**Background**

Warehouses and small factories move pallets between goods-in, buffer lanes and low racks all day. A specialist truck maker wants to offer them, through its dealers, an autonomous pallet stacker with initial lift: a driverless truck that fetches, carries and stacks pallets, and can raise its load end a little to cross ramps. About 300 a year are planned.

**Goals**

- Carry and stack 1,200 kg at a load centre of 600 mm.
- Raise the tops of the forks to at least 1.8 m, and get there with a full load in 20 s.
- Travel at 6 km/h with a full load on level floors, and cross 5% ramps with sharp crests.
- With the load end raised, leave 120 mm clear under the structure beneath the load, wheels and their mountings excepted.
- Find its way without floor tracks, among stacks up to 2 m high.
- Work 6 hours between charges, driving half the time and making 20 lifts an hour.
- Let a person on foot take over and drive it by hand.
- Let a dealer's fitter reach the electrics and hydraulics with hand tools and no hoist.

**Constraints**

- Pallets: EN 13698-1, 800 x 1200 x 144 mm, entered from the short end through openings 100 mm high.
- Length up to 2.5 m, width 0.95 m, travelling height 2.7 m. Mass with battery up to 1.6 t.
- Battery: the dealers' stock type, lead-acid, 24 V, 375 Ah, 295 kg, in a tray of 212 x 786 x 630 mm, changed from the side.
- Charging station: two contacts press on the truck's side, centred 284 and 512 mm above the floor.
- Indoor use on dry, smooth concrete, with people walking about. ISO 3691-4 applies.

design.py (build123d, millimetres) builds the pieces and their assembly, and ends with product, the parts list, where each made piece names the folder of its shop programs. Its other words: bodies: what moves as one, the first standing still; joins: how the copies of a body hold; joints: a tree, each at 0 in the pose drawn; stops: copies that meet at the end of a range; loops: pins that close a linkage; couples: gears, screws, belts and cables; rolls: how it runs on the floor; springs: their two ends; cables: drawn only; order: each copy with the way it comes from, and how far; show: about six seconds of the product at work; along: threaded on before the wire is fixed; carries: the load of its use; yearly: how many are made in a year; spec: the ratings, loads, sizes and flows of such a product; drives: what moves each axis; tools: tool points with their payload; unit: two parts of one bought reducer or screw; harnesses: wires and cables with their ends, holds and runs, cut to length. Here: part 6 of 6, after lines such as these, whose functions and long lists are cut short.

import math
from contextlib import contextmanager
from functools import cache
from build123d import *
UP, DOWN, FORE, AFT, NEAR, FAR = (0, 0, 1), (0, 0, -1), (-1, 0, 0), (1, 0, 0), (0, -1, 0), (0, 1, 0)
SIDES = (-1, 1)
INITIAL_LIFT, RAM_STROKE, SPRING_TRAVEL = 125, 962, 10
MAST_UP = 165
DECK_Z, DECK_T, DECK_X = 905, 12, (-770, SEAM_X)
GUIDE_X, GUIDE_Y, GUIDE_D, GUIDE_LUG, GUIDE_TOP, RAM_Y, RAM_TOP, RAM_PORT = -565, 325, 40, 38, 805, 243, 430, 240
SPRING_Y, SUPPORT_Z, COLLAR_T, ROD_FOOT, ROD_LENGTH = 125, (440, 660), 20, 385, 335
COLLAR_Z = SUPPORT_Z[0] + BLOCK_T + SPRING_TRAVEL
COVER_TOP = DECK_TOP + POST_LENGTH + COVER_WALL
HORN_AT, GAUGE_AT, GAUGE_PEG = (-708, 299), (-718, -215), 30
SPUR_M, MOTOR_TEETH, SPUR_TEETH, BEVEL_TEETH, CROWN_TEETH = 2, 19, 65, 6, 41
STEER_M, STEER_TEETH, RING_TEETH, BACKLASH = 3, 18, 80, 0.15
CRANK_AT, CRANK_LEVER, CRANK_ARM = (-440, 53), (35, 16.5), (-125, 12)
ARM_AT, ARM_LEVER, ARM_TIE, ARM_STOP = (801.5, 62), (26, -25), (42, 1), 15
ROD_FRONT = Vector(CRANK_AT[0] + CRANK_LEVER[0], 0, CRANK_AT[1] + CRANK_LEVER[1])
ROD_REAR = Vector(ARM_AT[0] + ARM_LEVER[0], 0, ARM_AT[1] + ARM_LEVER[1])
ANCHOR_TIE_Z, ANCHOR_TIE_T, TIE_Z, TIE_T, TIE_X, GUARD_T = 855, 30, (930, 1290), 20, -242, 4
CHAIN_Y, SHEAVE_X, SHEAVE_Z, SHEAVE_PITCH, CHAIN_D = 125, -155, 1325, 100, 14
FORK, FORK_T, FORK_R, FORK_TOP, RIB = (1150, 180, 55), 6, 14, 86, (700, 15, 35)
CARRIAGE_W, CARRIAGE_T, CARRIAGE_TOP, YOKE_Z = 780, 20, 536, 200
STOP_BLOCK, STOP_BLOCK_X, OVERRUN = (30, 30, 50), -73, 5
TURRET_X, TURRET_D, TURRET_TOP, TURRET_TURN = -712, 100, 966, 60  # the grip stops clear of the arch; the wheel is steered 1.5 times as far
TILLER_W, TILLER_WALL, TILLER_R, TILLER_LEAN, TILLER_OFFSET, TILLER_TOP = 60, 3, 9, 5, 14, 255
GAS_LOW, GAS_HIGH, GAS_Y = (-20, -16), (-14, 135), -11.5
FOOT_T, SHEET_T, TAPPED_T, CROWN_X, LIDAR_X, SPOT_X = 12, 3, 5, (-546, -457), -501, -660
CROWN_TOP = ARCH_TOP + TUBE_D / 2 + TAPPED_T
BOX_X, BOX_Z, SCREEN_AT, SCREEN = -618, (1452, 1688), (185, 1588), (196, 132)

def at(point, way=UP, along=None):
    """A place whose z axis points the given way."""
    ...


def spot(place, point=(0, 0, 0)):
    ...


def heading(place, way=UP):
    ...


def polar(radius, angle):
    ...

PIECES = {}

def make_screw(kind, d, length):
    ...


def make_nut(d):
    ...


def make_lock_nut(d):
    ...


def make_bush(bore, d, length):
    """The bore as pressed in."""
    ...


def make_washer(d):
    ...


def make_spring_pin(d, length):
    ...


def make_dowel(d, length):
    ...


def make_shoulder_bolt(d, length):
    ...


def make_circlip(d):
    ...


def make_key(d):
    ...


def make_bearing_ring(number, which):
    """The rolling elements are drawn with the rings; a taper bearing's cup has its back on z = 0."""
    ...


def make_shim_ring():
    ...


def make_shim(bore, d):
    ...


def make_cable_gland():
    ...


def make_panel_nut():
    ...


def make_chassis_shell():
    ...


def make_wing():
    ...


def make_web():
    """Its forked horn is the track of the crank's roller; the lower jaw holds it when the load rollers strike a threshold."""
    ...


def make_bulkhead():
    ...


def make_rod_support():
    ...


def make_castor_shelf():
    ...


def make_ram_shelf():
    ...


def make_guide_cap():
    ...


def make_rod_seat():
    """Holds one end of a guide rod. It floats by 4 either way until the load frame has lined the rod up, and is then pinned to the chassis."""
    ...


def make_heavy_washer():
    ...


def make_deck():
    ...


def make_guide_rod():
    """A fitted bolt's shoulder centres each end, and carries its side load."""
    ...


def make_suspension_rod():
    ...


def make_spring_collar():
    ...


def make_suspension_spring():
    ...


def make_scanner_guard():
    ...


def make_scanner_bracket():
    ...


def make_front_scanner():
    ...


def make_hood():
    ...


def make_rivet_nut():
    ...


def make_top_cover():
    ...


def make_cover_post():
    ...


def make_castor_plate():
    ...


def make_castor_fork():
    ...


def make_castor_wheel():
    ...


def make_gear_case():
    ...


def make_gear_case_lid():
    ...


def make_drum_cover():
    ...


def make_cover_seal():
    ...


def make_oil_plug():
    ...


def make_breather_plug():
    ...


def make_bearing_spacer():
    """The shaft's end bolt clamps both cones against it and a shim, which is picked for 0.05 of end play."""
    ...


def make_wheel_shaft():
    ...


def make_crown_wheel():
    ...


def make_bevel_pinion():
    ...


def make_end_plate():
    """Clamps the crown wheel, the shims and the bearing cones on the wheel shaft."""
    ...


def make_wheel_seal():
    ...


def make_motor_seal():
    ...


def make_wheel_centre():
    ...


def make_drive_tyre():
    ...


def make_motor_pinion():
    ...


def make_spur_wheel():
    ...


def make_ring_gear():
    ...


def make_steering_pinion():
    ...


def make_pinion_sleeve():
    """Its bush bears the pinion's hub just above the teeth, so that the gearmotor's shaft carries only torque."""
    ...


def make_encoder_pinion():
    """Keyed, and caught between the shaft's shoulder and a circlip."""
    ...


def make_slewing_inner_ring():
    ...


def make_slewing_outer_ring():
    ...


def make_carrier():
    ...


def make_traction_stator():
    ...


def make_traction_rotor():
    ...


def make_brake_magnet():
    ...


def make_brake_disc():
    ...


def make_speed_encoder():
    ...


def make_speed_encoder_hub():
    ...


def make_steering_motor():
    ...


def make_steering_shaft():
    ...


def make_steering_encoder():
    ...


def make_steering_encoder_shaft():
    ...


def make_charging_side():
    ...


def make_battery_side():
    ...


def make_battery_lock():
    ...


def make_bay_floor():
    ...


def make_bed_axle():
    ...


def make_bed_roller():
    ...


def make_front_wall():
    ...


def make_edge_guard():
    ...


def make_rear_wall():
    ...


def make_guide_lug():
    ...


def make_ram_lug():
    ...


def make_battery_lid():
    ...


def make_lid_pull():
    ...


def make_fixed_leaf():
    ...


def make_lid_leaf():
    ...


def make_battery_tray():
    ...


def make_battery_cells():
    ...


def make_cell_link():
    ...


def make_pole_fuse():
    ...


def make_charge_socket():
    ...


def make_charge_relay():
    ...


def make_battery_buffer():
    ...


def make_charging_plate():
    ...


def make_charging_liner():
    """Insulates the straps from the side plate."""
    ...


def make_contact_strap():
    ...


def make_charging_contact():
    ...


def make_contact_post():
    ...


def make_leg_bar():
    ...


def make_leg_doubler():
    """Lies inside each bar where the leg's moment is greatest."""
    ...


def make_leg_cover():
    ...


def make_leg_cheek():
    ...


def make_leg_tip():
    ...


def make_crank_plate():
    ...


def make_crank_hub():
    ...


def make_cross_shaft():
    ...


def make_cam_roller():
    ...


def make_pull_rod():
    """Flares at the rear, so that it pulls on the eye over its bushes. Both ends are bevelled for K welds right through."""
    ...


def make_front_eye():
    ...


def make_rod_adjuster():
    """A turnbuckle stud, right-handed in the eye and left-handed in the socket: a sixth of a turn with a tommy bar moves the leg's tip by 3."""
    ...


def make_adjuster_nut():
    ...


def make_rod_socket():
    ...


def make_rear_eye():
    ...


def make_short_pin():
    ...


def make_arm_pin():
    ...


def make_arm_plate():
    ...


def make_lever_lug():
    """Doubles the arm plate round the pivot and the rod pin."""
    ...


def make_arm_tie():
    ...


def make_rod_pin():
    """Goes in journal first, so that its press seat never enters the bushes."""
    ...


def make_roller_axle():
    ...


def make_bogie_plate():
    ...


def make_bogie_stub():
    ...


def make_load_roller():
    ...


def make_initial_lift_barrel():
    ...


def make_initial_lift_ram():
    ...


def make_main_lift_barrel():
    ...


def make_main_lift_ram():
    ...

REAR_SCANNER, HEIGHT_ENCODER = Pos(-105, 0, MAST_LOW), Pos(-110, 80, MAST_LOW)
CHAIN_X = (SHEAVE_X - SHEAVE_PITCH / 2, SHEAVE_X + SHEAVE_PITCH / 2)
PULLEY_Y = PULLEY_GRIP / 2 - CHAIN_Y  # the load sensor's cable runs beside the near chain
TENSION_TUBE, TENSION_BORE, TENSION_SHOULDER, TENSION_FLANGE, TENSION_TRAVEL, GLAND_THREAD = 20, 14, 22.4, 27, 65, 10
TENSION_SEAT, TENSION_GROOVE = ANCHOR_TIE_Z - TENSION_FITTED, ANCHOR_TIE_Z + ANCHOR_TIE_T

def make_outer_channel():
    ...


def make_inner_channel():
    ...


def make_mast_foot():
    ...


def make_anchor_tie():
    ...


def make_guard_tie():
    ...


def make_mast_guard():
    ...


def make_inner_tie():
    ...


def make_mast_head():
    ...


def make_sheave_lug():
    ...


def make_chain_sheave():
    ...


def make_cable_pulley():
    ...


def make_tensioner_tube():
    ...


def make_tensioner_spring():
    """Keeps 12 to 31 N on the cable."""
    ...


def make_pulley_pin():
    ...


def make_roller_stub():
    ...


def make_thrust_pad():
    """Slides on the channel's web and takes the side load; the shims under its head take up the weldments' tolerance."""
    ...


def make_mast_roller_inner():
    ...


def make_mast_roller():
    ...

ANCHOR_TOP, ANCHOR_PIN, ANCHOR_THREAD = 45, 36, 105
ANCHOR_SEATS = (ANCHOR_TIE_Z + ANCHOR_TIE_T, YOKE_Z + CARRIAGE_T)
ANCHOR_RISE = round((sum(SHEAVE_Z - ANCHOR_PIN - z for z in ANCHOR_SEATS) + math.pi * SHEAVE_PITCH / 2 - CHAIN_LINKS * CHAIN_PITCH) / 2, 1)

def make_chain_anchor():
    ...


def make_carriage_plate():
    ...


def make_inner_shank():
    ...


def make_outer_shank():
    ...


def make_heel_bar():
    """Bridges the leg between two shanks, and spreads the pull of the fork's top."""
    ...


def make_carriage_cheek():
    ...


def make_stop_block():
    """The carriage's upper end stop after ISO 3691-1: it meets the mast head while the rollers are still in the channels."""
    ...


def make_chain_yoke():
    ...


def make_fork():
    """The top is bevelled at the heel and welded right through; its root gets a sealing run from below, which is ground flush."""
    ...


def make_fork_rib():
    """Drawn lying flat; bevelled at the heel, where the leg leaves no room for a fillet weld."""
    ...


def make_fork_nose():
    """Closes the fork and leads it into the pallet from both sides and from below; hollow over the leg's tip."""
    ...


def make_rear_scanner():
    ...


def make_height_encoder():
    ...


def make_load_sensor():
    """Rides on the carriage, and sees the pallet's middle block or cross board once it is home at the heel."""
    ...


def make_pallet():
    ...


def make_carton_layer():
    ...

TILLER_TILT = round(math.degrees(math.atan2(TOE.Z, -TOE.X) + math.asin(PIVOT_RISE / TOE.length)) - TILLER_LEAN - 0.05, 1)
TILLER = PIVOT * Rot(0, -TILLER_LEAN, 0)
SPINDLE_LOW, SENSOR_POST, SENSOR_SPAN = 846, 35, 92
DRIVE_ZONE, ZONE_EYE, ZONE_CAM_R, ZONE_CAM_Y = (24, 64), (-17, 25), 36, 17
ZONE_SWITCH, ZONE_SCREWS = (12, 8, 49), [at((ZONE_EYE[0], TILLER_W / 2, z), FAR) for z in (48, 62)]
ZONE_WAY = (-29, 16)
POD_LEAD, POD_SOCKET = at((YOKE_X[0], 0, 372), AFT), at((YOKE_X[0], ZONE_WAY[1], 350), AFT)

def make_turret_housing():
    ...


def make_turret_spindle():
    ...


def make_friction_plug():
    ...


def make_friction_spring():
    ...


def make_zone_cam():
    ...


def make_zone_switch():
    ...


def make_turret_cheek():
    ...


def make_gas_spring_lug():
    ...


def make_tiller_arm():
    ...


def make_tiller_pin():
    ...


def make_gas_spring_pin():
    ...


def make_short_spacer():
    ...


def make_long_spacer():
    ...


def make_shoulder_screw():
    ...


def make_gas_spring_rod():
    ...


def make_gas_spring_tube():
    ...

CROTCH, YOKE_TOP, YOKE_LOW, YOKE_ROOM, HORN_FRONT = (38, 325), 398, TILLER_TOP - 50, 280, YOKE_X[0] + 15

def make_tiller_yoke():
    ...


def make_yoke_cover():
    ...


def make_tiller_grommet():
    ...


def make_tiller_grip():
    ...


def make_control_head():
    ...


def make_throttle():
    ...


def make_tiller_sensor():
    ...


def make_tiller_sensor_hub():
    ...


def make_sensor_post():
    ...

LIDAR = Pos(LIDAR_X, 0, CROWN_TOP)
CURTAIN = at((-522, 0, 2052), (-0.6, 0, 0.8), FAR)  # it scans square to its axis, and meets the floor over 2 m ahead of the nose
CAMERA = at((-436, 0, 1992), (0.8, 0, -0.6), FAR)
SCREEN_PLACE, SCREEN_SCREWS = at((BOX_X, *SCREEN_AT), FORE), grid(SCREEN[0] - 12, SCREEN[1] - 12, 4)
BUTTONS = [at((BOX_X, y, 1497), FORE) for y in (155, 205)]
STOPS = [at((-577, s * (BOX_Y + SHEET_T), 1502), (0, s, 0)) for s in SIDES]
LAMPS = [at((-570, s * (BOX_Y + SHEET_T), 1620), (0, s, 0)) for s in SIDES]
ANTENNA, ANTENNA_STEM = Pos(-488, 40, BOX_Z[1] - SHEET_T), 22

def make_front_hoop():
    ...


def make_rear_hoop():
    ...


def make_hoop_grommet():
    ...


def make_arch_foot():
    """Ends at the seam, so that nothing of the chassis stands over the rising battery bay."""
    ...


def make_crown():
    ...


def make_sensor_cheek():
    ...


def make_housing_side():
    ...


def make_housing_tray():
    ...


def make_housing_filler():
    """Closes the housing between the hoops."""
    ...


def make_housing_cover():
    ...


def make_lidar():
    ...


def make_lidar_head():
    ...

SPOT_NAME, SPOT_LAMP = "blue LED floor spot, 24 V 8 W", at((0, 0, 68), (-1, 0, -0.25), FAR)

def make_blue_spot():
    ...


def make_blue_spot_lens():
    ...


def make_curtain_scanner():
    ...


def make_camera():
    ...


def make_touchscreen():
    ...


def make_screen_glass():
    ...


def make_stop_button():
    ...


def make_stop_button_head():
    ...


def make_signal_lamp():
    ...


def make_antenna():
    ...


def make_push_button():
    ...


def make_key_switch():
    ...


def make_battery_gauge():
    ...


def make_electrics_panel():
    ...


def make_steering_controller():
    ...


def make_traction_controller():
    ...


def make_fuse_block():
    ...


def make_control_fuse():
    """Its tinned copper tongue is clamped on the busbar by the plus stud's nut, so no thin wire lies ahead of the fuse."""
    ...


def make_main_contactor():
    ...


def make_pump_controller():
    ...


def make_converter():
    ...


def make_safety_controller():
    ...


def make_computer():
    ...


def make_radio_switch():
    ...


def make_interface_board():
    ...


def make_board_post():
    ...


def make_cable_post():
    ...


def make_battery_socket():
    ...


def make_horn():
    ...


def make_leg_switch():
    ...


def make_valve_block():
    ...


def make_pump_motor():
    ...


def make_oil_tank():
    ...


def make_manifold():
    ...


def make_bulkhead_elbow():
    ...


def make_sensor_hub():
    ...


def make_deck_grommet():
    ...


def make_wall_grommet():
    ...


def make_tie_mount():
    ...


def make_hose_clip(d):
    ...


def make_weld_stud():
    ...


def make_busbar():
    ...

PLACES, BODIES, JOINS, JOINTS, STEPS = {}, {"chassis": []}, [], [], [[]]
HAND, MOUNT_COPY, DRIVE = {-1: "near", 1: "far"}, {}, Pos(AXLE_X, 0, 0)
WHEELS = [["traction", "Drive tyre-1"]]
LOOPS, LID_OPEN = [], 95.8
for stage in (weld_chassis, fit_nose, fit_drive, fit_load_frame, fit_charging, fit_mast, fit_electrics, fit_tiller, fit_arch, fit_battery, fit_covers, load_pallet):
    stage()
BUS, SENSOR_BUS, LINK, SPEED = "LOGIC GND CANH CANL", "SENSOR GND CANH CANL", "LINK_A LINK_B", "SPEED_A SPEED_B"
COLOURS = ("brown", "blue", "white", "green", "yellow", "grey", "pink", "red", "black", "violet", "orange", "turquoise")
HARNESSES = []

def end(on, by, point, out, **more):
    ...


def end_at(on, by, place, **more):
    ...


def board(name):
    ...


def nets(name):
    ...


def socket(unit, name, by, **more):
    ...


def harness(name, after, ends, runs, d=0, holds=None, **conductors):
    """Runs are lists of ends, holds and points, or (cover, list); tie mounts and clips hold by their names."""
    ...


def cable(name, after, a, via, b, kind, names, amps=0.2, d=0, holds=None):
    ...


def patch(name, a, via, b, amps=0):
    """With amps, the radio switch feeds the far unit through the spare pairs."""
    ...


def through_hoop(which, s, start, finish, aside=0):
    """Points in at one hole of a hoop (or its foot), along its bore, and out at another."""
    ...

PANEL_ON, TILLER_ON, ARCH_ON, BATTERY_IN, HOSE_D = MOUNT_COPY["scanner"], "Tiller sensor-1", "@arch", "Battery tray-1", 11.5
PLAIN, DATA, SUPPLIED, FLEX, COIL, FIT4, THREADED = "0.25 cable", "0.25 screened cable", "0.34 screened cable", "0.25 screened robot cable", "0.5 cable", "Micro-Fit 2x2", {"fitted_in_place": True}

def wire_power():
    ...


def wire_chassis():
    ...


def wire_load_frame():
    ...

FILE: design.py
def wire_tiller():
    t = TILLER_ON
    grommet = {"by": "Tiller grommet-1", "at": spot(TILLER, (-TILLER_OFFSET, 0, YOKE_LOW + 7)), "along": heading(TILLER, DOWN)}
    way = [spot(TILLER, (-12, 0, 345)), "grommet", spot(TILLER, (-4, 12, GAS_HIGH[1])), spot(TILLER, (-10, 4, 12)), (TURRET_X, 2, TURRET_TOP), (TURRET_X, 0, SPINDLE_LOW), (TURRET_X - 4, 0, 808)]
    cable("Tiller head", t, end_at("Control head-1", "lead", TILLER * POD_LEAD), way, board("tiller head") | THREADED, "0.14 screened robot cable", nets("tiller head"), holds={"grommet": grommet})
    switch = end_at("Zone switch-1", "lead", TILLER * Pos(ZONE_EYE[0], TILLER_W / 2 - TILLER_WALL - ZONE_SWITCH[1] / 2, ZONE_EYE[1] - ZONE_SWITCH[0] / 2 + ZONE_SWITCH[2]))
    way = [spot(TILLER, point) for point in ((*ZONE_WAY, GAS_HIGH[1]), (*ZONE_WAY, YOKE_LOW), (*ZONE_WAY, YOKE_ROOM))]
    cable("Zone switch", t, switch, way, end_at("Control head-1", "M8 3", TILLER * POD_SOCKET, exit=heading(TILLER, DOWN), **THREADED), "0.14 cable", "SENSOR GND ZONE", 0.1)
    cable("Tiller sensor", t, end("Tiller sensor-1", "lead", Vector(TURRET_X, 0, DECK_Z - SENSOR_POST - 12) + Vector(*polar(30, 135)), (-1, 1, 0)), [(-758, 58, 850), (-725, 78, 832)], board("tiller sensor"), DATA, SENSOR_BUS)
    cable("Gauge", t, end("Battery gauge-1", "lead", (*GAUGE_AT, COVER_TOP - 28), DOWN), [(-725, -180, 878), (-755, -90, 858), (-735, -35, 833)], board("gauge"), DATA, BUS)


def wire_arch():
    a, safety = ARCH_ON, lambda name, by, **more: socket("Safety controller", name, by, **more)
    pair = "Mini-Fit 2x1"
    cable("Arch power", a, board("arch power"), [(-745, -75, 838), (-768, -160, 880), "arch power", (-756, -328, 868), *through_hoop("front", -1, "foot", "low", -4), (-548, -300, 1545), (-552, -245, 1545)], socket("Converter", "in", pair, **THREADED), "1.0 cable", nets("arch power"), 4, 6.2)
    cable("Arch signals", a, board("arch signals"), [(-728, -55, 830), "arch signals", (-730, -270, 875), (-722, -335, 845), (-690, -358, 858), *through_hoop("rear", -1, "foot", "low"), (-490, -305, 1535), (-555, -255, 1515), (-562, -180, 1525)], safety("trunk", "Micro-Fit 2x6", **THREADED), "0.14 screened cable", nets("arch signals"), 0.1, 6.4)
    cable("Arch feedback", a, board("arch feedback"), [(-752, -45, 812), "arch feedback", (-742, -290, 865), (-744, -340, 858), *through_hoop("front", -1, "foot", "low", 4), (-552, -290, 1500), (-578, -200, 1500), (-566, -115, 1522)], safety("feedback", "Micro-Fit 2x5", **THREADED), "0.14 screened cable", nets("arch feedback"), 0.1, 6)
    cable("Safety supply", a, socket("Converter", "safety", pair), [(-545, -188, 1570)], safety("supply", pair), "0.75 cable", "AUX AUX0", 1.5)
    cable("Computer supply", a, socket("Converter", "computer", pair), [(-560, -190, 1598), (-582, -100, 1596), (-560, 5, 1606)], socket("Computer", "supply", pair), "0.75 cable", "AUX AUX0", 2.5)
    patch("Safety link", safety("link", "RJ45"), [(-562, -5, 1570)], socket("Computer", "link", "RJ45"))
    patch("Switch link", socket("Computer", "switch", "RJ45"), [(-560, 171, 1555)], socket("Radio switch", "computer", "RJ45"))
    cable("Switch supply", a, socket("Converter", "switch", pair), [(-540, -200, 1640), (-520, -110, 1668), "housing middle", (-520, 90, 1660), (-545, 170, 1625)], socket("Radio switch", "supply", pair), "0.75 cable", "AUX AUX0", 1.5, 5.8)
    patch("Screen link", socket("Radio switch", "screen", "RJ45"), [(-562, 175, 1520), (-560, 70, 1520), (-580, 25, 1555)], end("Touchscreen-1", "RJ45", spot(SCREEN_PLACE, (SCREEN[0] / 2 - 12, 0, -14)), NEAR), 0.3)
    ends = {"a": end("Antenna-1", "lead", spot(ANTENNA, (0, 9.5, 4 - ANTENNA_STEM)), FAR), "b": socket("Radio switch", "antenna", "SMA")}
    harness("Antenna", a, ends, [["a", (-500, 110, 1655), (-545, 160, 1595), "b"]], cables=[{"kind": "black coax RG316", "d": 2.5, "from": "a", "to": "b"}])
    inward = lambda z: [(-490, 305, z), (-545, 275, z - 5)]
    patch("Lidar", end("Lidar-1", "lead", spot(LIDAR, (56, 0, 95)), AFT), [(-392, 0, 2275), (-412, 20, 2210), (-432, 70, 2140), (-470, 135, 2130), *through_hoop("rear", 1, "roof", "high", -4), *inward(1608)], socket("Radio switch", "lidar", "RJ45", **THREADED), 0.5)
    patch("Camera", end("Camera-1", "lead", spot(CAMERA, (30, 20, 0)), heading(CAMERA, FAR)), [(-400, 42, 2060), (-425, 88, 2108), (-462, 135, 2126), *through_hoop("rear", 1, "roof", "high", 4), *inward(1585)], socket("Radio switch", "camera", "RJ45", **THREADED), 0.4)
    cable("Curtain scanner", a, end("Curtain scanner-1", "lead", spot(CURTAIN, (-15, -52, 0)), heading(CURTAIN, NEAR)), [(-428, -50, 2120), (-440, -100, 2126), (-468, -140, 2130), *through_hoop("rear", -1, "roof", "high"), (-492, -300, 1615), (-555, -220, 1635), (-560, -135, 1625)], safety("curtain", "Micro-Fit 2x3", **THREADED), "0.14 screened cable", f"AUX CURTAIN1 AUX0 CURTAIN2 {LINK}")
    cable("Blue spot", a, end_at("Blue spot-1", "lead", Pos(SPOT_X, 0, CROWN_TOP) * SPOT_LAMP * at((0, 0, -48), DOWN)), [(-582, 28, 2275), (-578, 72, 2200), (-556, 105, 2135), *through_hoop("front", 1, "roof", "high"), (-535, 300, 1625), (-560, 200, 1655), (-570, 0, 1645), (-555, -80, 1585)], safety("spot", "Micro-Fit 2x1", **THREADED), COIL, "SPOT AUX0", 0.4)
    for k, s in enumerate(SIDES):
        name = HAND[s]
        ends = {"plug": safety(name, "Micro-Fit 2x3"), "stop": end_at(f"Stop button-{k + 1}", "screw", STOPS[k] * at((0, 0, -44), DOWN), pitch=4), "lamp": end_at(f"Signal lamp-{k + 1}", "screw", LAMPS[k] * at((0, 0, -36), DOWN))}
        pins = [(f"{name.upper()}_{net}", pin) for net, pin in (("TEST1", "stop.1"), ("STOP1", "stop.2"), ("TEST2", "stop.3"), ("STOP2", "stop.4"), ("LAMP", "lamp.1"))] + [("AUX0", "lamp.2")]
        harness(
            f"{name.capitalize()} stop and lamp", a, ends, [("sleeve", ["plug", *([(-540, 10, 1655), "housing"] if s > 0 else [(-560, -185, 1618)]), "fan"]), ["fan", "lamp"], ["fan", (-580, s * 305, 1540), "stop"]], 5,
            {"fan": {"at": (-578, s * 275, 1628), "along": (0, s, 0)}}, wires=[[net, f"plug.{j + 1}", pin, f"0.34 mm2 {COLOURS[j]}", 0.1] for j, (net, pin) in enumerate(pins)],
        )
    ends = {name: end_at(f"Push button-{k + 1}", "screw", BUTTONS[k] * at((0, 0, -30), DOWN)) for k, name in enumerate(("start", "reset"))}
    harness(
        "Buttons", a, {"plug": safety("buttons", FIT4), **ends}, [("sleeve", ["plug", (-535, -15, 1490), "fan"]), *[["fan", name] for name in ends]], holds={"fan": {"at": (-530, 110, 1478), "along": FAR}},
        wires=[[net, f"plug.{2 * k + j + 1}", f"{name}.{j + 1}", f"0.34 mm2 {COLOURS[2 * k + j]}", 0.1] for k, name in enumerate(ends) for j, net in enumerate(("AUX", name.upper()))],
    )


for stage in (wire_power, wire_chassis, wire_load_frame, wire_tiller, wire_arch):
    stage()


# ---------------------------------------------------------------- chains and show


def chain(s):
    """From the outer mast's anchor over the sheave down to the carriage's."""
    y, top = s * CHAIN_Y, MAST_UP + SHEAVE_Z
    over = [["inner mast", (SHEAVE_X + polar(SHEAVE_PITCH / 2, a)[0], y, top + polar(SHEAVE_PITCH / 2, a)[1]), (polar(1, a - 90)[0], 0, polar(1, a - 90)[1])] for a in range(180, -1, -45)]
    start, end = ((x, y, lift + seat + ANCHOR_RISE + ANCHOR_TOP) for x, lift, seat in zip(CHAIN_X, (0, 2 * MAST_UP), ANCHOR_SEATS))
    return {"d": CHAIN_D, "finish": "blackened steel", "through": [["load frame", start, UP], *over, ["carriage", end, DOWN]]}


LEG_STEPS = (0, 25, 45, 62, 76, 88, 97, 104, 110)


def legs_at(lift):
    """The initial lift, with the bogies lying flat on the floor: crank, pull rod and wheel arm are a four-bar linkage."""
    reach, drop, lever, link = math.hypot(*CRANK_ARM), -CRANK_ARM[1], Vector(*ARM_LEVER), (ROD_REAR - ROD_FRONT).length
    crank = math.degrees(math.asin((drop + lift) / reach) - math.asin(drop / reach))
    span = Vector(*CRANK_AT) + Vector(*CRANK_LEVER).rotate(Axis.Z, crank) - Vector(*ARM_AT)
    corner = math.degrees(math.acos((lever.length**2 + span.length**2 - link**2) / (2 * lever.length * span.length)))
    swing = round(span.get_angle(lever) - corner, 2)
    return {"initial lift": lift, "near bogie": -swing, "far bogie": -swing}  # the floor levels the bogies, not a drive


def in_tree_order(body="chassis"):
    return [j for child in JOINTS if child["on"] == body for j in (child, *in_tree_order(child["moves"]))]


if __name__ == "__main__":
    assembly = Compound(children=[
        PLACES["Bulkhead"][0] * make_bulkhead(),  # Bulkhead-1
        *[place * make_rod_support() for place in PLACES["Rod support"]],  # Rod support
        *[place * make_web() for place in PLACES["Web"]],  # Web
        *[place * make_wing() for place in PLACES["Wing"]],  # Wing
        *[place * make_ram_shelf() for place in PLACES["Ram shelf"]],  # Ram shelf
        *[place * make_guide_cap() for place in PLACES["Guide cap"]],  # Guide cap
        *[place * make_castor_shelf() for place in PLACES["Castor shelf"]],  # Castor shelf
        PLACES["Chassis shell"][0] * make_chassis_shell(),  # Chassis shell-1
        *[place * make_screw("Countersunk screw", 10, 25) for place in PLACES["Countersunk screw M10x25"]],  # Countersunk screw M10x25
        PLACES["Deck"][0] * make_deck(),  # Deck-1
        *[place * make_weld_stud() for place in PLACES["Weld stud"]],  # Weld stud
        *[place * make_hose_clip(12) for place in PLACES["Hose clip 12"]],  # Hose clip 12
        *[place * make_lock_nut(6) for place in PLACES["Lock nut M6"]],  # Lock nut M6
        *[place * make_hose_clip(8) for place in PLACES["Hose clip 8"]],  # Hose clip 8
        *[place * make_deck_grommet() for place in PLACES["Deck grommet"]],  # Deck grommet
        *[place * make_bush(40, 44, 40) for place in PLACES["Bush 40x44x40"]],  # Bush 40x44x40
        PLACES["Scanner bracket"][0] * make_scanner_bracket(),  # Scanner bracket-1
        *[place * make_screw("Screw", 8, 14) for place in PLACES["Screw M8x14"]],  # Screw M8x14
        PLACES["Front scanner"][0] * make_front_scanner(),  # Front scanner-1
        *[place * make_screw("Screw", 5, 12) for place in PLACES["Screw M5x12"]],  # Screw M5x12
        PLACES["Scanner guard"][0] * make_scanner_guard(),  # Scanner guard-1
        *[place * make_screw("Bolt", 12, 30) for place in PLACES["Bolt M12x30"]],  # Bolt M12x30
        *[place * make_castor_plate() for place in PLACES["Castor plate"]],  # Castor plate
        *[place * make_castor_fork() for place in PLACES["Castor fork"]],  # Castor fork
        *[place * make_castor_wheel() for place in PLACES["Castor wheel"]],  # Castor wheel
        *[place * make_screw("Screw", 10, 30) for place in PLACES["Screw M10x30"]],  # Screw M10x30
        *[place * make_suspension_spring() for place in PLACES["Suspension spring"]],  # Suspension spring
        *[place * make_spring_collar() for place in PLACES["Spring collar"]],  # Spring collar
        PLACES["Gear case"][0] * make_gear_case(),  # Gear case-1
        *[place * make_bearing_ring("32008", "inner") for place in PLACES["Bearing 32008 inner"]],  # Bearing 32008 inner
        *[place * make_bearing_ring("32008", "outer") for place in PLACES["Bearing 32008 outer"]],  # Bearing 32008 outer
        PLACES["Wheel seal"][0] * make_wheel_seal(),  # Wheel seal-1
        PLACES["Wheel shaft"][0] * make_wheel_shaft(),  # Wheel shaft-1
        PLACES["Bearing spacer"][0] * make_bearing_spacer(),  # Bearing spacer-1
        *[place * make_shim(40, 50) for place in PLACES["Shim 40x50"]],  # Shim 40x50
        PLACES["Crown wheel"][0] * make_crown_wheel(),  # Crown wheel-1
        PLACES["End plate"][0] * make_end_plate(),  # End plate-1
        *[place * make_screw("Bolt", 12, 25) for place in PLACES["Bolt M12x25"]],  # Bolt M12x25
        PLACES["Drum cover"][0] * make_drum_cover(),  # Drum cover-1
        PLACES["Cover seal"][0] * make_cover_seal(),  # Cover seal-1
        *[place * make_screw("Screw", 6, 20) for place in PLACES["Screw M6x20"]],  # Screw M6x20
        PLACES["Shim 42x52"][0] * make_shim(42, 52),  # Shim 42x52-1
        PLACES["Bearing 320_28 inner"][0] * make_bearing_ring("320_28", "inner"),  # Bearing 320_28 inner-1
        PLACES["Bearing 320_28 outer"][0] * make_bearing_ring("320_28", "outer"),  # Bearing 320_28 outer-1
        PLACES["Bevel pinion"][0] * make_bevel_pinion(),  # Bevel pinion-1
        PLACES["Key 28"][0] * make_key(28),  # Key 28-1
        PLACES["Spur wheel"][0] * make_spur_wheel(),  # Spur wheel-1
        PLACES["Bearing 32005 inner"][0] * make_bearing_ring("32005", "inner"),  # Bearing 32005 inner-1
        PLACES["Bearing 32005 outer"][0] * make_bearing_ring("32005", "outer"),  # Bearing 32005 outer-1
        PLACES["Shim 37x47"][0] * make_shim(37, 47),  # Shim 37x47-1
        *[place * make_dowel(6, 24) for place in PLACES["Dowel 6x24"]],  # Dowel 6x24
        PLACES["Gear case lid"][0] * make_gear_case_lid(),  # Gear case lid-1
        *[place * make_screw("Screw", 8, 30) for place in PLACES["Screw M8x30"]],  # Screw M8x30
        PLACES["Motor seal"][0] * make_motor_seal(),  # Motor seal-1
        *[place * make_oil_plug() for place in PLACES["Oil plug"]],  # Oil plug
        PLACES["Breather plug"][0] * make_breather_plug(),  # Breather plug-1
        PLACES["Wheel centre"][0] * make_wheel_centre(),  # Wheel centre-1
        PLACES["Drive tyre"][0] * make_drive_tyre(),  # Drive tyre-1
        PLACES["Ring gear"][0] * make_ring_gear(),  # Ring gear-1
        PLACES["Slewing inner ring"][0] * make_slewing_inner_ring(),  # Slewing inner ring-1
        PLACES["Slewing outer ring"][0] * make_slewing_outer_ring(),  # Slewing outer ring-1
        *[place * make_screw("Screw", 8, 50) for place in PLACES["Screw M8x50"]],  # Screw M8x50
        PLACES["Carrier"][0] * make_carrier(),  # Carrier-1
        PLACES["Pinion sleeve"][0] * make_pinion_sleeve(),  # Pinion sleeve-1
        PLACES["Bush 40x44x15"][0] * make_bush(40, 44, 15),  # Bush 40x44x15-1
        *[place * make_screw("Screw", 8, 35) for place in PLACES["Screw M8x35"]],  # Screw M8x35
        PLACES["Traction stator"][0] * make_traction_stator(),  # Traction stator-1
        PLACES["Traction rotor"][0] * make_traction_rotor(),  # Traction rotor-1
        PLACES["Key 16"][0] * make_key(16),  # Key 16-1
        PLACES["Motor pinion"][0] * make_motor_pinion(),  # Motor pinion-1
        PLACES["Circlip 16"][0] * make_circlip(16),  # Circlip 16-1
        *[place * make_key(20) for place in PLACES["Key 20"]],  # Key 20
        *[place * make_nut(8) for place in PLACES["Nut M8"]],  # Nut M8
        PLACES["Brake magnet"][0] * make_brake_magnet(),  # Brake magnet-1
        PLACES["Brake disc"][0] * make_brake_disc(),  # Brake disc-1
        *[place * make_screw("Screw", 6, 60) for place in PLACES["Screw M6x60"]],  # Screw M6x60
        PLACES["Speed encoder"][0] * make_speed_encoder(),  # Speed encoder-1
        PLACES["Speed encoder hub"][0] * make_speed_encoder_hub(),  # Speed encoder hub-1
        *[place * make_screw("Screw", 4, 10) for place in PLACES["Screw M4x10"]],  # Screw M4x10
        PLACES["Steering motor"][0] * make_steering_motor(),  # Steering motor-1
        PLACES["Steering shaft"][0] * make_steering_shaft(),  # Steering shaft-1

        PLACES["Steering pinion"][0] * make_steering_pinion(),  # Steering pinion-1
        *[place * make_circlip(20) for place in PLACES["Circlip 20"]],  # Circlip 20
        PLACES["Steering encoder"][0] * make_steering_encoder(),  # Steering encoder-1
        PLACES["Steering encoder shaft"][0] * make_steering_encoder_shaft(),  # Steering encoder shaft-1
        PLACES["Key 12"][0] * make_key(12),  # Key 12-1
        *[place * make_screw("Screw", 5, 16) for place in PLACES["Screw M5x16"]],  # Screw M5x16
        PLACES["Encoder pinion"][0] * make_encoder_pinion(),  # Encoder pinion-1
        *[place * make_circlip(12) for place in PLACES["Circlip 12"]],  # Circlip 12
        *[place * make_suspension_rod() for place in PLACES["Suspension rod"]],  # Suspension rod
        *[place * make_screw("Screw", 12, 35) for place in PLACES["Screw M12x35"]],  # Screw M12x35
        *[place * make_spring_pin(8, 70) for place in PLACES["Spring pin 8x70"]],  # Spring pin 8x70
        *[place * make_initial_lift_barrel() for place in PLACES["Initial lift barrel"]],  # Initial lift barrel
        *[place * make_initial_lift_ram() for place in PLACES["Initial lift ram"]],  # Initial lift ram
        *[place * make_screw("Screw", 12, 60) for place in PLACES["Screw M12x60"]],  # Screw M12x60
        PLACES["Bay floor"][0] * make_bay_floor(),  # Bay floor-1
        PLACES["Front wall"][0] * make_front_wall(),  # Front wall-1
        PLACES["Rear wall"][0] * make_rear_wall(),  # Rear wall-1
        *[place * make_leg_bar() for place in PLACES["Leg bar"]],  # Leg bar
        *[place * make_leg_doubler() for place in PLACES["Leg doubler"]],  # Leg doubler
        *[place * make_leg_cover() for place in PLACES["Leg cover"]],  # Leg cover
        *[place * make_leg_cheek() for place in PLACES["Leg cheek"]],  # Leg cheek
        *[place * make_leg_tip() for place in PLACES["Leg tip"]],  # Leg tip
        *[place * make_ram_lug() for place in PLACES["Ram lug"]],  # Ram lug
        *[place * make_guide_lug() for place in PLACES["Guide lug"]],  # Guide lug
        PLACES["Charging side"][0] * make_charging_side(),  # Charging side-1
        PLACES["Battery side"][0] * make_battery_side(),  # Battery side-1
        PLACES["Hose clip 24"][0] * make_hose_clip(24),  # Hose clip 24-1
        *[place * make_hose_clip(18) for place in PLACES["Hose clip 18"]],  # Hose clip 18
        PLACES["Hose clip 5"][0] * make_hose_clip(5),  # Hose clip 5-1
        *[place * make_bush(22, 25, 25) for place in PLACES["Bush 22x25x25"]],  # Bush 22x25x25
        *[place * make_wall_grommet() for place in PLACES["Wall grommet"]],  # Wall grommet
        PLACES["Edge guard"][0] * make_edge_guard(),  # Edge guard-1
        *[place * make_bed_axle() for place in PLACES["Bed axle"]],  # Bed axle
        *[place * make_bed_roller() for place in PLACES["Bed roller"]],  # Bed roller
        *[place * make_screw("Countersunk screw", 8, 25) for place in PLACES["Countersunk screw M8x25"]],  # Countersunk screw M8x25
        *[place * make_screw("Countersunk screw", 8, 35) for place in PLACES["Countersunk screw M8x35"]],  # Countersunk screw M8x35
        *[place * make_pull_rod() for place in PLACES["Pull rod"]],  # Pull rod
        *[place * make_rod_socket() for place in PLACES["Rod socket"]],  # Rod socket
        *[place * make_rod_adjuster() for place in PLACES["Rod adjuster"]],  # Rod adjuster
        *[place * make_adjuster_nut() for place in PLACES["Adjuster nut"]],  # Adjuster nut
        *[place * make_front_eye() for place in PLACES["Front eye"]],  # Front eye
        *[place * make_rear_eye() for place in PLACES["Rear eye"]],  # Rear eye
        *[place * make_bush(20, 23, 20) for place in PLACES["Bush 20x23x20"]],  # Bush 20x23x20
        *[place * make_arm_tie() for place in PLACES["Arm tie"]],  # Arm tie
        *[place * make_arm_plate() for place in PLACES["Arm plate"]],  # Arm plate
        *[place * make_lever_lug() for place in PLACES["Lever lug"]],  # Lever lug
        *[place * make_bush(20, 23, 10) for place in PLACES["Bush 20x23x10"]],  # Bush 20x23x10
        *[place * make_rod_pin() for place in PLACES["Rod pin"]],  # Rod pin
        *[place * make_bogie_plate() for place in PLACES["Bogie plate"]],  # Bogie plate
        *[place * make_roller_axle() for place in PLACES["Roller axle"]],  # Roller axle
        *[place * make_shim_ring() for place in PLACES["Shim ring"]],  # Shim ring
        *[place * make_load_roller() for place in PLACES["Load roller"]],  # Load roller
        *[place * make_bearing_ring("6204", "inner") for place in PLACES["Bearing 6204 inner"]],  # Bearing 6204 inner
        *[place * make_bearing_ring("6204", "outer") for place in PLACES["Bearing 6204 outer"]],  # Bearing 6204 outer
        *[place * make_spring_pin(4, 45) for place in PLACES["Spring pin 4x45"]],  # Spring pin 4x45
        *[place * make_bogie_stub() for place in PLACES["Bogie stub"]],  # Bogie stub
        *[place * make_crank_hub() for place in PLACES["Crank hub"]],  # Crank hub
        *[place * make_crank_plate() for place in PLACES["Crank plate"]],  # Crank plate
        *[place * make_cam_roller() for place in PLACES["Cam roller"]],  # Cam roller
        *[place * make_short_pin() for place in PLACES["Short pin"]],  # Short pin
        *[place * make_arm_pin() for place in PLACES["Arm pin"]],  # Arm pin
        PLACES["Cross shaft"][0] * make_cross_shaft(),  # Cross shaft-1
        *[place * make_spring_pin(8, 36) for place in PLACES["Spring pin 8x36"]],  # Spring pin 8x36
        *[place * make_guide_rod() for place in PLACES["Guide rod"]],  # Guide rod
        *[place * make_shoulder_bolt(16, 50) for place in PLACES["Shoulder bolt 16x50"]],  # Shoulder bolt 16x50
        *[place * make_shoulder_bolt(16, 70) for place in PLACES["Shoulder bolt 16x70"]],  # Shoulder bolt 16x70
        *[place * make_rod_seat() for place in PLACES["Rod seat"]],  # Rod seat
        *[place * make_heavy_washer() for place in PLACES["Heavy washer"]],  # Heavy washer
        *[place * make_spring_pin(8, 50) for place in PLACES["Spring pin 8x50"]],  # Spring pin 8x50
        *[place * make_spring_pin(8, 30) for place in PLACES["Spring pin 8x30"]],  # Spring pin 8x30
        PLACES["Manifold"][0] * make_manifold(),  # Manifold-1
        *[place * make_screw("Screw", 6, 40) for place in PLACES["Screw M6x40"]],  # Screw M6x40
        PLACES["Bulkhead elbow"][0] * make_bulkhead_elbow(),  # Bulkhead elbow-1
        PLACES["Sensor hub"][0] * make_sensor_hub(),  # Sensor hub-1
        PLACES["Charging plate"][0] * make_charging_plate(),  # Charging plate-1
        *[place * make_contact_strap() for place in PLACES["Contact strap"]],  # Contact strap
        *[place * make_contact_post() for place in PLACES["Contact post"]],  # Contact post
        *[place * make_screw("Countersunk screw", 8, 40) for place in PLACES["Countersunk screw M8x40"]],  # Countersunk screw M8x40
        *[place * make_charging_contact() for place in PLACES["Charging contact"]],  # Charging contact
        *[place * make_screw("Countersunk screw", 6, 16) for place in PLACES["Countersunk screw M6x16"]],  # Countersunk screw M6x16
        PLACES["Charging liner"][0] * make_charging_liner(),  # Charging liner-1
        *[place * make_washer(8) for place in PLACES["Washer M8"]],  # Washer M8
        PLACES["Charge relay"][0] * make_charge_relay(),  # Charge relay-1
        *[place * make_screw("Screw", 8, 18) for place in PLACES["Screw M8x18"]],  # Screw M8x18
        PLACES["Mast foot"][0] * make_mast_foot(),  # Mast foot-1
        *[place * make_outer_channel() for place in PLACES["Outer channel"]],  # Outer channel
        PLACES["Anchor tie"][0] * make_anchor_tie(),  # Anchor tie-1
        *[place * make_guard_tie() for place in PLACES["Guard tie"]],  # Guard tie
        *[place * make_chain_anchor() for place in PLACES["Chain anchor"]],  # Chain anchor
        *[place * make_nut(12) for place in PLACES["Nut M12"]],  # Nut M12
        *[place * make_cable_gland() for place in PLACES["Cable gland"]],  # Cable gland
        PLACES["Tensioner tube"][0] * make_tensioner_tube(),  # Tensioner tube-1
        PLACES["Tensioner spring"][0] * make_tensioner_spring(),  # Tensioner spring-1
        *[place * make_screw("Countersunk screw", 10, 30) for place in PLACES["Countersunk screw M10x30"]],  # Countersunk screw M10x30
        *[place * make_screw("Bolt", 12, 40) for place in PLACES["Bolt M12x40"]],  # Bolt M12x40
        PLACES["Rear scanner"][0] * make_rear_scanner(),  # Rear scanner-1
        PLACES["Height encoder"][0] * make_height_encoder(),  # Height encoder-1
        *[place * make_main_lift_barrel() for place in PLACES["Main lift barrel"]],  # Main lift barrel
        *[place * make_main_lift_ram() for place in PLACES["Main lift ram"]],  # Main lift ram
        *[place * make_screw("Screw", 8, 20) for place in PLACES["Screw M8x20"]],  # Screw M8x20
        PLACES["Mast head"][0] * make_mast_head(),  # Mast head-1
        *[place * make_inner_channel() for place in PLACES["Inner channel"]],  # Inner channel
        PLACES["Inner tie"][0] * make_inner_tie(),  # Inner tie-1
        *[place * make_sheave_lug() for place in PLACES["Sheave lug"]],  # Sheave lug
        *[place * make_roller_stub() for place in PLACES["Roller stub"]],  # Roller stub
        *[place * make_mast_roller_inner() for place in PLACES["Mast roller inner"]],  # Mast roller inner
        *[place * make_mast_roller() for place in PLACES["Mast roller"]],  # Mast roller
        *[place * make_circlip(30) for place in PLACES["Circlip 30"]],  # Circlip 30
        *[place * make_thrust_pad() for place in PLACES["Thrust pad"]],  # Thrust pad
        *[place * make_chain_sheave() for place in PLACES["Chain sheave"]],  # Chain sheave
        PLACES["Cable pulley"][0] * make_cable_pulley(),  # Cable pulley-1
        PLACES["Pulley pin"][0] * make_pulley_pin(),  # Pulley pin-1
        PLACES["Carriage plate"][0] * make_carriage_plate(),  # Carriage plate-1
        *[place * make_inner_shank() for place in PLACES["Inner shank"]],  # Inner shank
        *[place * make_outer_shank() for place in PLACES["Outer shank"]],  # Outer shank
        *[place * make_carriage_cheek() for place in PLACES["Carriage cheek"]],  # Carriage cheek
        PLACES["Chain yoke"][0] * make_chain_yoke(),  # Chain yoke-1
        *[place * make_heel_bar() for place in PLACES["Heel bar"]],  # Heel bar
        *[place * make_fork() for place in PLACES["Fork"]],  # Fork
        *[place * make_fork_rib() for place in PLACES["Fork rib"]],  # Fork rib
        *[place * make_fork_nose() for place in PLACES["Fork nose"]],  # Fork nose
        *[place * make_stop_block() for place in PLACES["Stop block"]],  # Stop block
        PLACES["Load sensor"][0] * make_load_sensor(),  # Load sensor-1
        *[place * make_screw("Bolt", 12, 45) for place in PLACES["Bolt M12x45"]],  # Bolt M12x45
        PLACES["Mast guard"][0] * make_mast_guard(),  # Mast guard-1
        *[place * make_washer(6) for place in PLACES["Washer M6"]],  # Washer M6
        *[place * make_screw("Button screw", 6, 16) for place in PLACES["Button screw M6x16"]],  # Button screw M6x16
        PLACES["Valve block"][0] * make_valve_block(),  # Valve block-1
        PLACES["Pump motor"][0] * make_pump_motor(),  # Pump motor-1
        PLACES["Oil tank"][0] * make_oil_tank(),  # Oil tank-1
        *[place * make_screw("Screw", 6, 100) for place in PLACES["Screw M6x100"]],  # Screw M6x100
        PLACES["Electrics panel"][0] * make_electrics_panel(),  # Electrics panel-1
        PLACES["Steering controller"][0] * make_steering_controller(),  # Steering controller-1
        *[place * make_screw("Screw", 5, 10) for place in PLACES["Screw M5x10"]],  # Screw M5x10
        PLACES["Traction controller"][0] * make_traction_controller(),  # Traction controller-1
        PLACES["Fuse block"][0] * make_fuse_block(),  # Fuse block-1
        PLACES["Main contactor"][0] * make_main_contactor(),  # Main contactor-1
        PLACES["Pump controller"][0] * make_pump_controller(),  # Pump controller-1
        PLACES["Battery socket"][0] * make_battery_socket(),  # Battery socket-1
        *[place * make_screw("Screw", 6, 16) for place in PLACES["Screw M6x16"]],  # Screw M6x16
        *[place * make_board_post() for place in PLACES["Board post"]],  # Board post
        PLACES["Interface board"][0] * make_interface_board(),  # Interface board-1
        *[place * make_screw("Screw", 3, 6) for place in PLACES["Screw M3x6"]],  # Screw M3x6
        *[place * make_cable_post() for place in PLACES["Cable post"]],  # Cable post
        *[place * make_leg_switch() for place in PLACES["Leg switch"]],  # Leg switch
        *[place * make_busbar() for place in PLACES["Busbar"]],  # Busbar
        PLACES["Control fuse"][0] * make_control_fuse(),  # Control fuse-1
        PLACES["Horn"][0] * make_horn(),  # Horn-1
        *[place * make_tie_mount() for place in PLACES["Tie mount"]],  # Tie mount
        PLACES["Turret housing"][0] * make_turret_housing(),  # Turret housing-1
        *[place * make_bearing_ring("6007", "inner") for place in PLACES["Bearing 6007 inner"]],  # Bearing 6007 inner
        *[place * make_bearing_ring("6007", "outer") for place in PLACES["Bearing 6007 outer"]],  # Bearing 6007 outer
        PLACES["Friction spring"][0] * make_friction_spring(),  # Friction spring-1
        PLACES["Friction plug"][0] * make_friction_plug(),  # Friction plug-1
        *[place * make_cover_post() for place in PLACES["Cover post"]],  # Cover post
        PLACES["Top cover"][0] * make_top_cover(),  # Top cover-1
        PLACES["Battery gauge"][0] * make_battery_gauge(),  # Battery gauge-1
        *[place * make_panel_nut() for place in PLACES["Panel nut"]],  # Panel nut
        *[place * make_screw("Button screw", 5, 12) for place in PLACES["Button screw M5x12"]],  # Button screw M5x12
        PLACES["Turret spindle"][0] * make_turret_spindle(),  # Turret spindle-1
        PLACES["Gas spring lug"][0] * make_gas_spring_lug(),  # Gas spring lug-1
        PLACES["Zone cam"][0] * make_zone_cam(),  # Zone cam-1
        *[place * make_turret_cheek() for place in PLACES["Turret cheek"]],  # Turret cheek
        PLACES["Dowel 12x26"][0] * make_dowel(12, 26),  # Dowel 12x26-1
        PLACES["Gas spring rod"][0] * make_gas_spring_rod(),  # Gas spring rod-1
        PLACES["Gas spring tube"][0] * make_gas_spring_tube(),  # Gas spring tube-1
        PLACES["Shoulder screw"][0] * make_shoulder_screw(),  # Shoulder screw-1
        PLACES["Tiller arm"][0] * make_tiller_arm(),  # Tiller arm-1
        PLACES["Zone switch"][0] * make_zone_switch(),  # Zone switch-1
        *[place * make_screw("Button screw", 4, 10) for place in PLACES["Button screw M4x10"]],  # Button screw M4x10
        PLACES["Tiller pin"][0] * make_tiller_pin(),  # Tiller pin-1
        PLACES["Short spacer"][0] * make_short_spacer(),  # Short spacer-1
        PLACES["Long spacer"][0] * make_long_spacer(),  # Long spacer-1
        PLACES["Gas spring pin"][0] * make_gas_spring_pin(),  # Gas spring pin-1
        PLACES["Circlip 8"][0] * make_circlip(8),  # Circlip 8-1
        PLACES["Tiller yoke"][0] * make_tiller_yoke(),  # Tiller yoke-1
        PLACES["Tiller grommet"][0] * make_tiller_grommet(),  # Tiller grommet-1
        PLACES["Tiller grip"][0] * make_tiller_grip(),  # Tiller grip-1
        *[place * make_spring_pin(5, 36) for place in PLACES["Spring pin 5x36"]],  # Spring pin 5x36
        PLACES["Control head"][0] * make_control_head(),  # Control head-1
        PLACES["Throttle"][0] * make_throttle(),  # Throttle-1
        *[place * make_screw("Button screw", 6, 12) for place in PLACES["Button screw M6x12"]],  # Button screw M6x12
        PLACES["Circlip 35"][0] * make_circlip(35),  # Circlip 35-1
        *[place * make_sensor_post() for place in PLACES["Sensor post"]],  # Sensor post
        PLACES["Tiller sensor"][0] * make_tiller_sensor(),  # Tiller sensor-1
        PLACES["Tiller sensor hub"][0] * make_tiller_sensor_hub(),  # Tiller sensor hub-1
        PLACES["Yoke cover"][0] * make_yoke_cover(),  # Yoke cover-1
        *[place * make_arch_foot() for place in PLACES["Arch foot"]],  # Arch foot
        PLACES["Rear hoop"][0] * make_rear_hoop(),  # Rear hoop-1
        PLACES["Front hoop"][0] * make_front_hoop(),  # Front hoop-1
        *[place * make_sensor_cheek() for place in PLACES["Sensor cheek"]],  # Sensor cheek
        PLACES["Crown"][0] * make_crown(),  # Crown-1
        PLACES["Housing tray"][0] * make_housing_tray(),  # Housing tray-1
        *[place * make_housing_filler() for place in PLACES["Housing filler"]],  # Housing filler
        *[place * make_housing_side() for place in PLACES["Housing side"]],  # Housing side
        *[place * make_hoop_grommet() for place in PLACES["Hoop grommet"]],  # Hoop grommet
        *[place * make_stop_button() for place in PLACES["Stop button"]],  # Stop button
        *[place * make_stop_button_head() for place in PLACES["Stop button head"]],  # Stop button head
        *[place * make_signal_lamp() for place in PLACES["Signal lamp"]],  # Signal lamp
        PLACES["Antenna"][0] * make_antenna(),  # Antenna-1
        PLACES["Converter"][0] * make_converter(),  # Converter-1
        PLACES["Safety controller"][0] * make_safety_controller(),  # Safety controller-1
        PLACES["Computer"][0] * make_computer(),  # Computer-1
        PLACES["Radio switch"][0] * make_radio_switch(),  # Radio switch-1
        PLACES["Lidar"][0] * make_lidar(),  # Lidar-1
        PLACES["Lidar head"][0] * make_lidar_head(),  # Lidar head-1
        PLACES["Blue spot"][0] * make_blue_spot(),  # Blue spot-1
        PLACES["Blue spot lens"][0] * make_blue_spot_lens(),  # Blue spot lens-1
        PLACES["Screw M8x16"][0] * make_screw("Screw", 8, 16),  # Screw M8x16-1
        PLACES["Curtain scanner"][0] * make_curtain_scanner(),  # Curtain scanner-1
        *[place * make_screw("Button screw", 5, 10) for place in PLACES["Button screw M5x10"]],  # Button screw M5x10
        PLACES["Camera"][0] * make_camera(),  # Camera-1
        *[place * make_screw("Screw", 10, 22) for place in PLACES["Screw M10x22"]],  # Screw M10x22
        *[place * make_battery_buffer() for place in PLACES["Battery buffer"]],  # Battery buffer
        PLACES["Battery cells"][0] * make_battery_cells(),  # Battery cells-1
        PLACES["Pole fuse"][0] * make_pole_fuse(),  # Pole fuse-1
        PLACES["Charge socket"][0] * make_charge_socket(),  # Charge socket-1
        *[place * make_cell_link() for place in PLACES["Cell link"]],  # Cell link
        PLACES["Battery tray"][0] * make_battery_tray(),  # Battery tray-1
        PLACES["Battery lock"][0] * make_battery_lock(),  # Battery lock-1
        *[place * make_screw("Countersunk screw", 6, 20) for place in PLACES["Countersunk screw M6x20"]],  # Countersunk screw M6x20
        PLACES["Housing cover"][0] * make_housing_cover(),  # Housing cover-1
        PLACES["Touchscreen"][0] * make_touchscreen(),  # Touchscreen-1
        PLACES["Screen glass"][0] * make_screen_glass(),  # Screen glass-1
        *[place * make_screw("Button screw", 4, 14) for place in PLACES["Button screw M4x14"]],  # Button screw M4x14
        *[place * make_lock_nut(4) for place in PLACES["Lock nut M4"]],  # Lock nut M4
        *[place * make_push_button() for place in PLACES["Push button"]],  # Push button
        *[place * make_screw("Button screw", 5, 8) for place in PLACES["Button screw M5x8"]],  # Button screw M5x8
        PLACES["Hood"][0] * make_hood(),  # Hood-1
        *[place * make_rivet_nut() for place in PLACES["Rivet nut"]],  # Rivet nut
        PLACES["Key switch"][0] * make_key_switch(),  # Key switch-1
        PLACES["Battery lid"][0] * make_battery_lid(),  # Battery lid-1
        PLACES["Lid pull"][0] * make_lid_pull(),  # Lid pull-1
        *[place * make_fixed_leaf() for place in PLACES["Fixed leaf"]],  # Fixed leaf
        *[place * make_lid_leaf() for place in PLACES["Lid leaf"]],  # Lid leaf
        *[place * make_screw("Button screw", 5, 14) for place in PLACES["Button screw M5x14"]],  # Button screw M5x14
        *[place * make_lock_nut(5) for place in PLACES["Lock nut M5"]],  # Lock nut M5
        PLACES["Pallet"][0] * make_pallet(),  # Pallet-1
        *[place * make_carton_layer() for place in PLACES["Carton layer"]],  # Carton layer
    ])

product = {
    "name": "Autonomous pallet stacker with initial lift",
    "yearly": 300,
    "pieces": {name: PIECES[name] for name in PLACES},
    "bodies": BODIES,
    "joins": JOINS,
    "joints": in_tree_order(),
    "loops": LOOPS,
    "stops": [
        {"joint": "suspension", "at": SPRING_TRAVEL, "between": ["Carrier-1", "Rod support-1"]},
        {"joint": "suspension", "at": -SPRING_TRAVEL, "between": ["Spring collar-1", "Rod support-1"]},
        {"joint": "initial lift", "at": 0, "between": ["Guide lug-1", "Rod seat-1"]},
        {"joint": "initial lift", "at": INITIAL_LIFT, "between": ["Guide lug-2", "Rod seat-3"]},
        {"joint": "main lift", "at": -MAST_UP, "between": ["Inner channel-1", "Mast foot-1"]},
        {"joint": "main lift", "at": RAM_STROKE - MAST_UP, "between": ["Main lift ram-1", "Main lift barrel-1"]},
        {"joint": "carriage", "at": RAM_STROKE - MAST_UP + OVERRUN, "between": ["Stop block-1", "Mast head-1"]},
        {"joint": "cable tensioner", "at": TENSION_TRAVEL, "between": ["Tensioner tube-1", "Anchor tie-1"]},
        {"joint": "tiller turn", "at": -TURRET_TURN, "between": ["Dowel 12x26-1", "Turret housing-1"]},
        {"joint": "tiller turn", "at": TURRET_TURN, "between": ["Dowel 12x26-1", "Turret housing-1"]},
        {"joint": "tiller tilt", "at": 0, "between": ["Tiller arm-1", "Turret spindle-1"]},
        {"joint": "tiller tilt", "at": TILLER_TILT, "between": ["Tiller arm-1", "Turret spindle-1"]},
        {"joint": "battery lid", "at": 0, "between": ["Battery lid-1", "Charging side-1"]},
        {"joint": "battery lid", "at": LID_OPEN, "between": ["Lid pull-1", "Mast guard-1"]},
    ],
    "couples": [
        {"follows": "layshaft", "drive": "traction", "ratio": CROWN_TEETH / -BEVEL_TEETH, "between": ["Bevel pinion-1", "Crown wheel-1"], "unit": True},
        {"follows": "rotor", "drive": "layshaft", "ratio": -SPUR_TEETH / MOTOR_TEETH, "between": ["Motor pinion-1", "Spur wheel-1"]},
        {"follows": "steering pinion", "drive": "steering", "ratio": -RING_TEETH / STEER_TEETH, "between": ["Steering pinion-1", "Ring gear-1"]},
        {"follows": "encoder pinion", "drive": "steering", "ratio": -RING_TEETH / STEER_TEETH, "between": ["Encoder pinion-1", "Ring gear-1"]},
        {"follows": "carriage", "drive": "main lift", "ratio": 1, "cable": True},  # by the two leaf chains
    ],
    "springs": [
        *[{"copy": f"Suspension spring-{k + 1}", "from": ["carrier", (GUIDE_X, s * SPRING_Y, COLLAR_Z + COLLAR_T)], "to": ["chassis", (GUIDE_X, s * SPRING_Y, SUPPORT_Z[1])]} for k, s in enumerate(SIDES)],
        {"copy": "Tensioner spring-1", "from": ["cable tensioner", (CHAIN_X[0], PULLEY_Y, TENSION_SEAT)], "to": ["load frame", (CHAIN_X[0], PULLEY_Y, ANCHOR_TIE_Z)]},
    ],
    "rolls": {"along": AFT, "wheels": WHEELS, "driven_by": "traction"},

    "drives": [
        {"joint": "traction", "by": ["Traction stator-1", "Traction rotor-1"], "rated": 175, "peak": 450, "speed": 900, "brake": True, "with": "steering"},
        {"joint": "steering", "by": ["Steering motor-1", "Steering shaft-1"], "rated": 170, "peak": 340, "speed": 80},
        # Each lift has two rams on the one pump, with the force of both given; its brake is the power unit's check valve
        {"joint": "initial lift", "by": ["Initial lift barrel-1", "Initial lift ram-1"], "rated": 34000, "peak": 45200, "speed": 46, "brake": True},  # 135 and 180 bar, 7 l/min
        {"joint": "main lift", "by": ["Main lift barrel-1", "Main lift ram-1"], "rated": 28400, "peak": 34600, "speed": 55, "brake": True},  # the forks move twice as far and as fast
    ],
    "tools": [{"on": "Fork-1", "at": (600, 0, FORK_TOP + 2 * MAST_UP), "payload_kg": 1200}],
    "carries": [{"on": ["Fork-1", "Fork-2"], "newtons": 11800}],
    "harnesses": HARNESSES,
    "cables": [
        *map(chain, SIDES),
        {"d": 1, "finish": "stainless steel", "through": [["load frame", spot(HEIGHT_ENCODER, (0, 0, 76)), UP], ["carriage", (*spot(HEIGHT_ENCODER)[:2], 2 * MAST_UP + YOKE_Z), UP]]},
    ],
    "order": STEPS[0],  # bored lugs are welded in line on mandrels, weldments are coated before their bushes go in, and the chains are hung once the mast stands
    "show": [
        {"move": {"traction": -300}, "seconds": 1.2},
        *[{"move": legs_at(lift), "seconds": 0.15, "steady": True} for lift in LEG_STEPS[1:]],
        {"move": {"main lift": RAM_STROKE - MAST_UP}, "seconds": 1.8},
        {"move": {"traction": 0}, "seconds": 1.2},
        {"move": {"main lift": 0, "steering": 90}, "seconds": 1.5},
        *[{"move": legs_at(lift), "seconds": 0.1, "steady": True} for lift in reversed(LEG_STEPS[:-1])],
        {"move": {"tiller tilt": 45, "tiller turn": -40, "steering": -60}, "seconds": 0.8},
        {"move": {"tiller tilt": 0, "tiller turn": 0, "steering": 0}, "seconds": 0.7},
    ],
    "spec": {"size": [2285, 804, None], "grams": 1415000, "volts": 24},
}
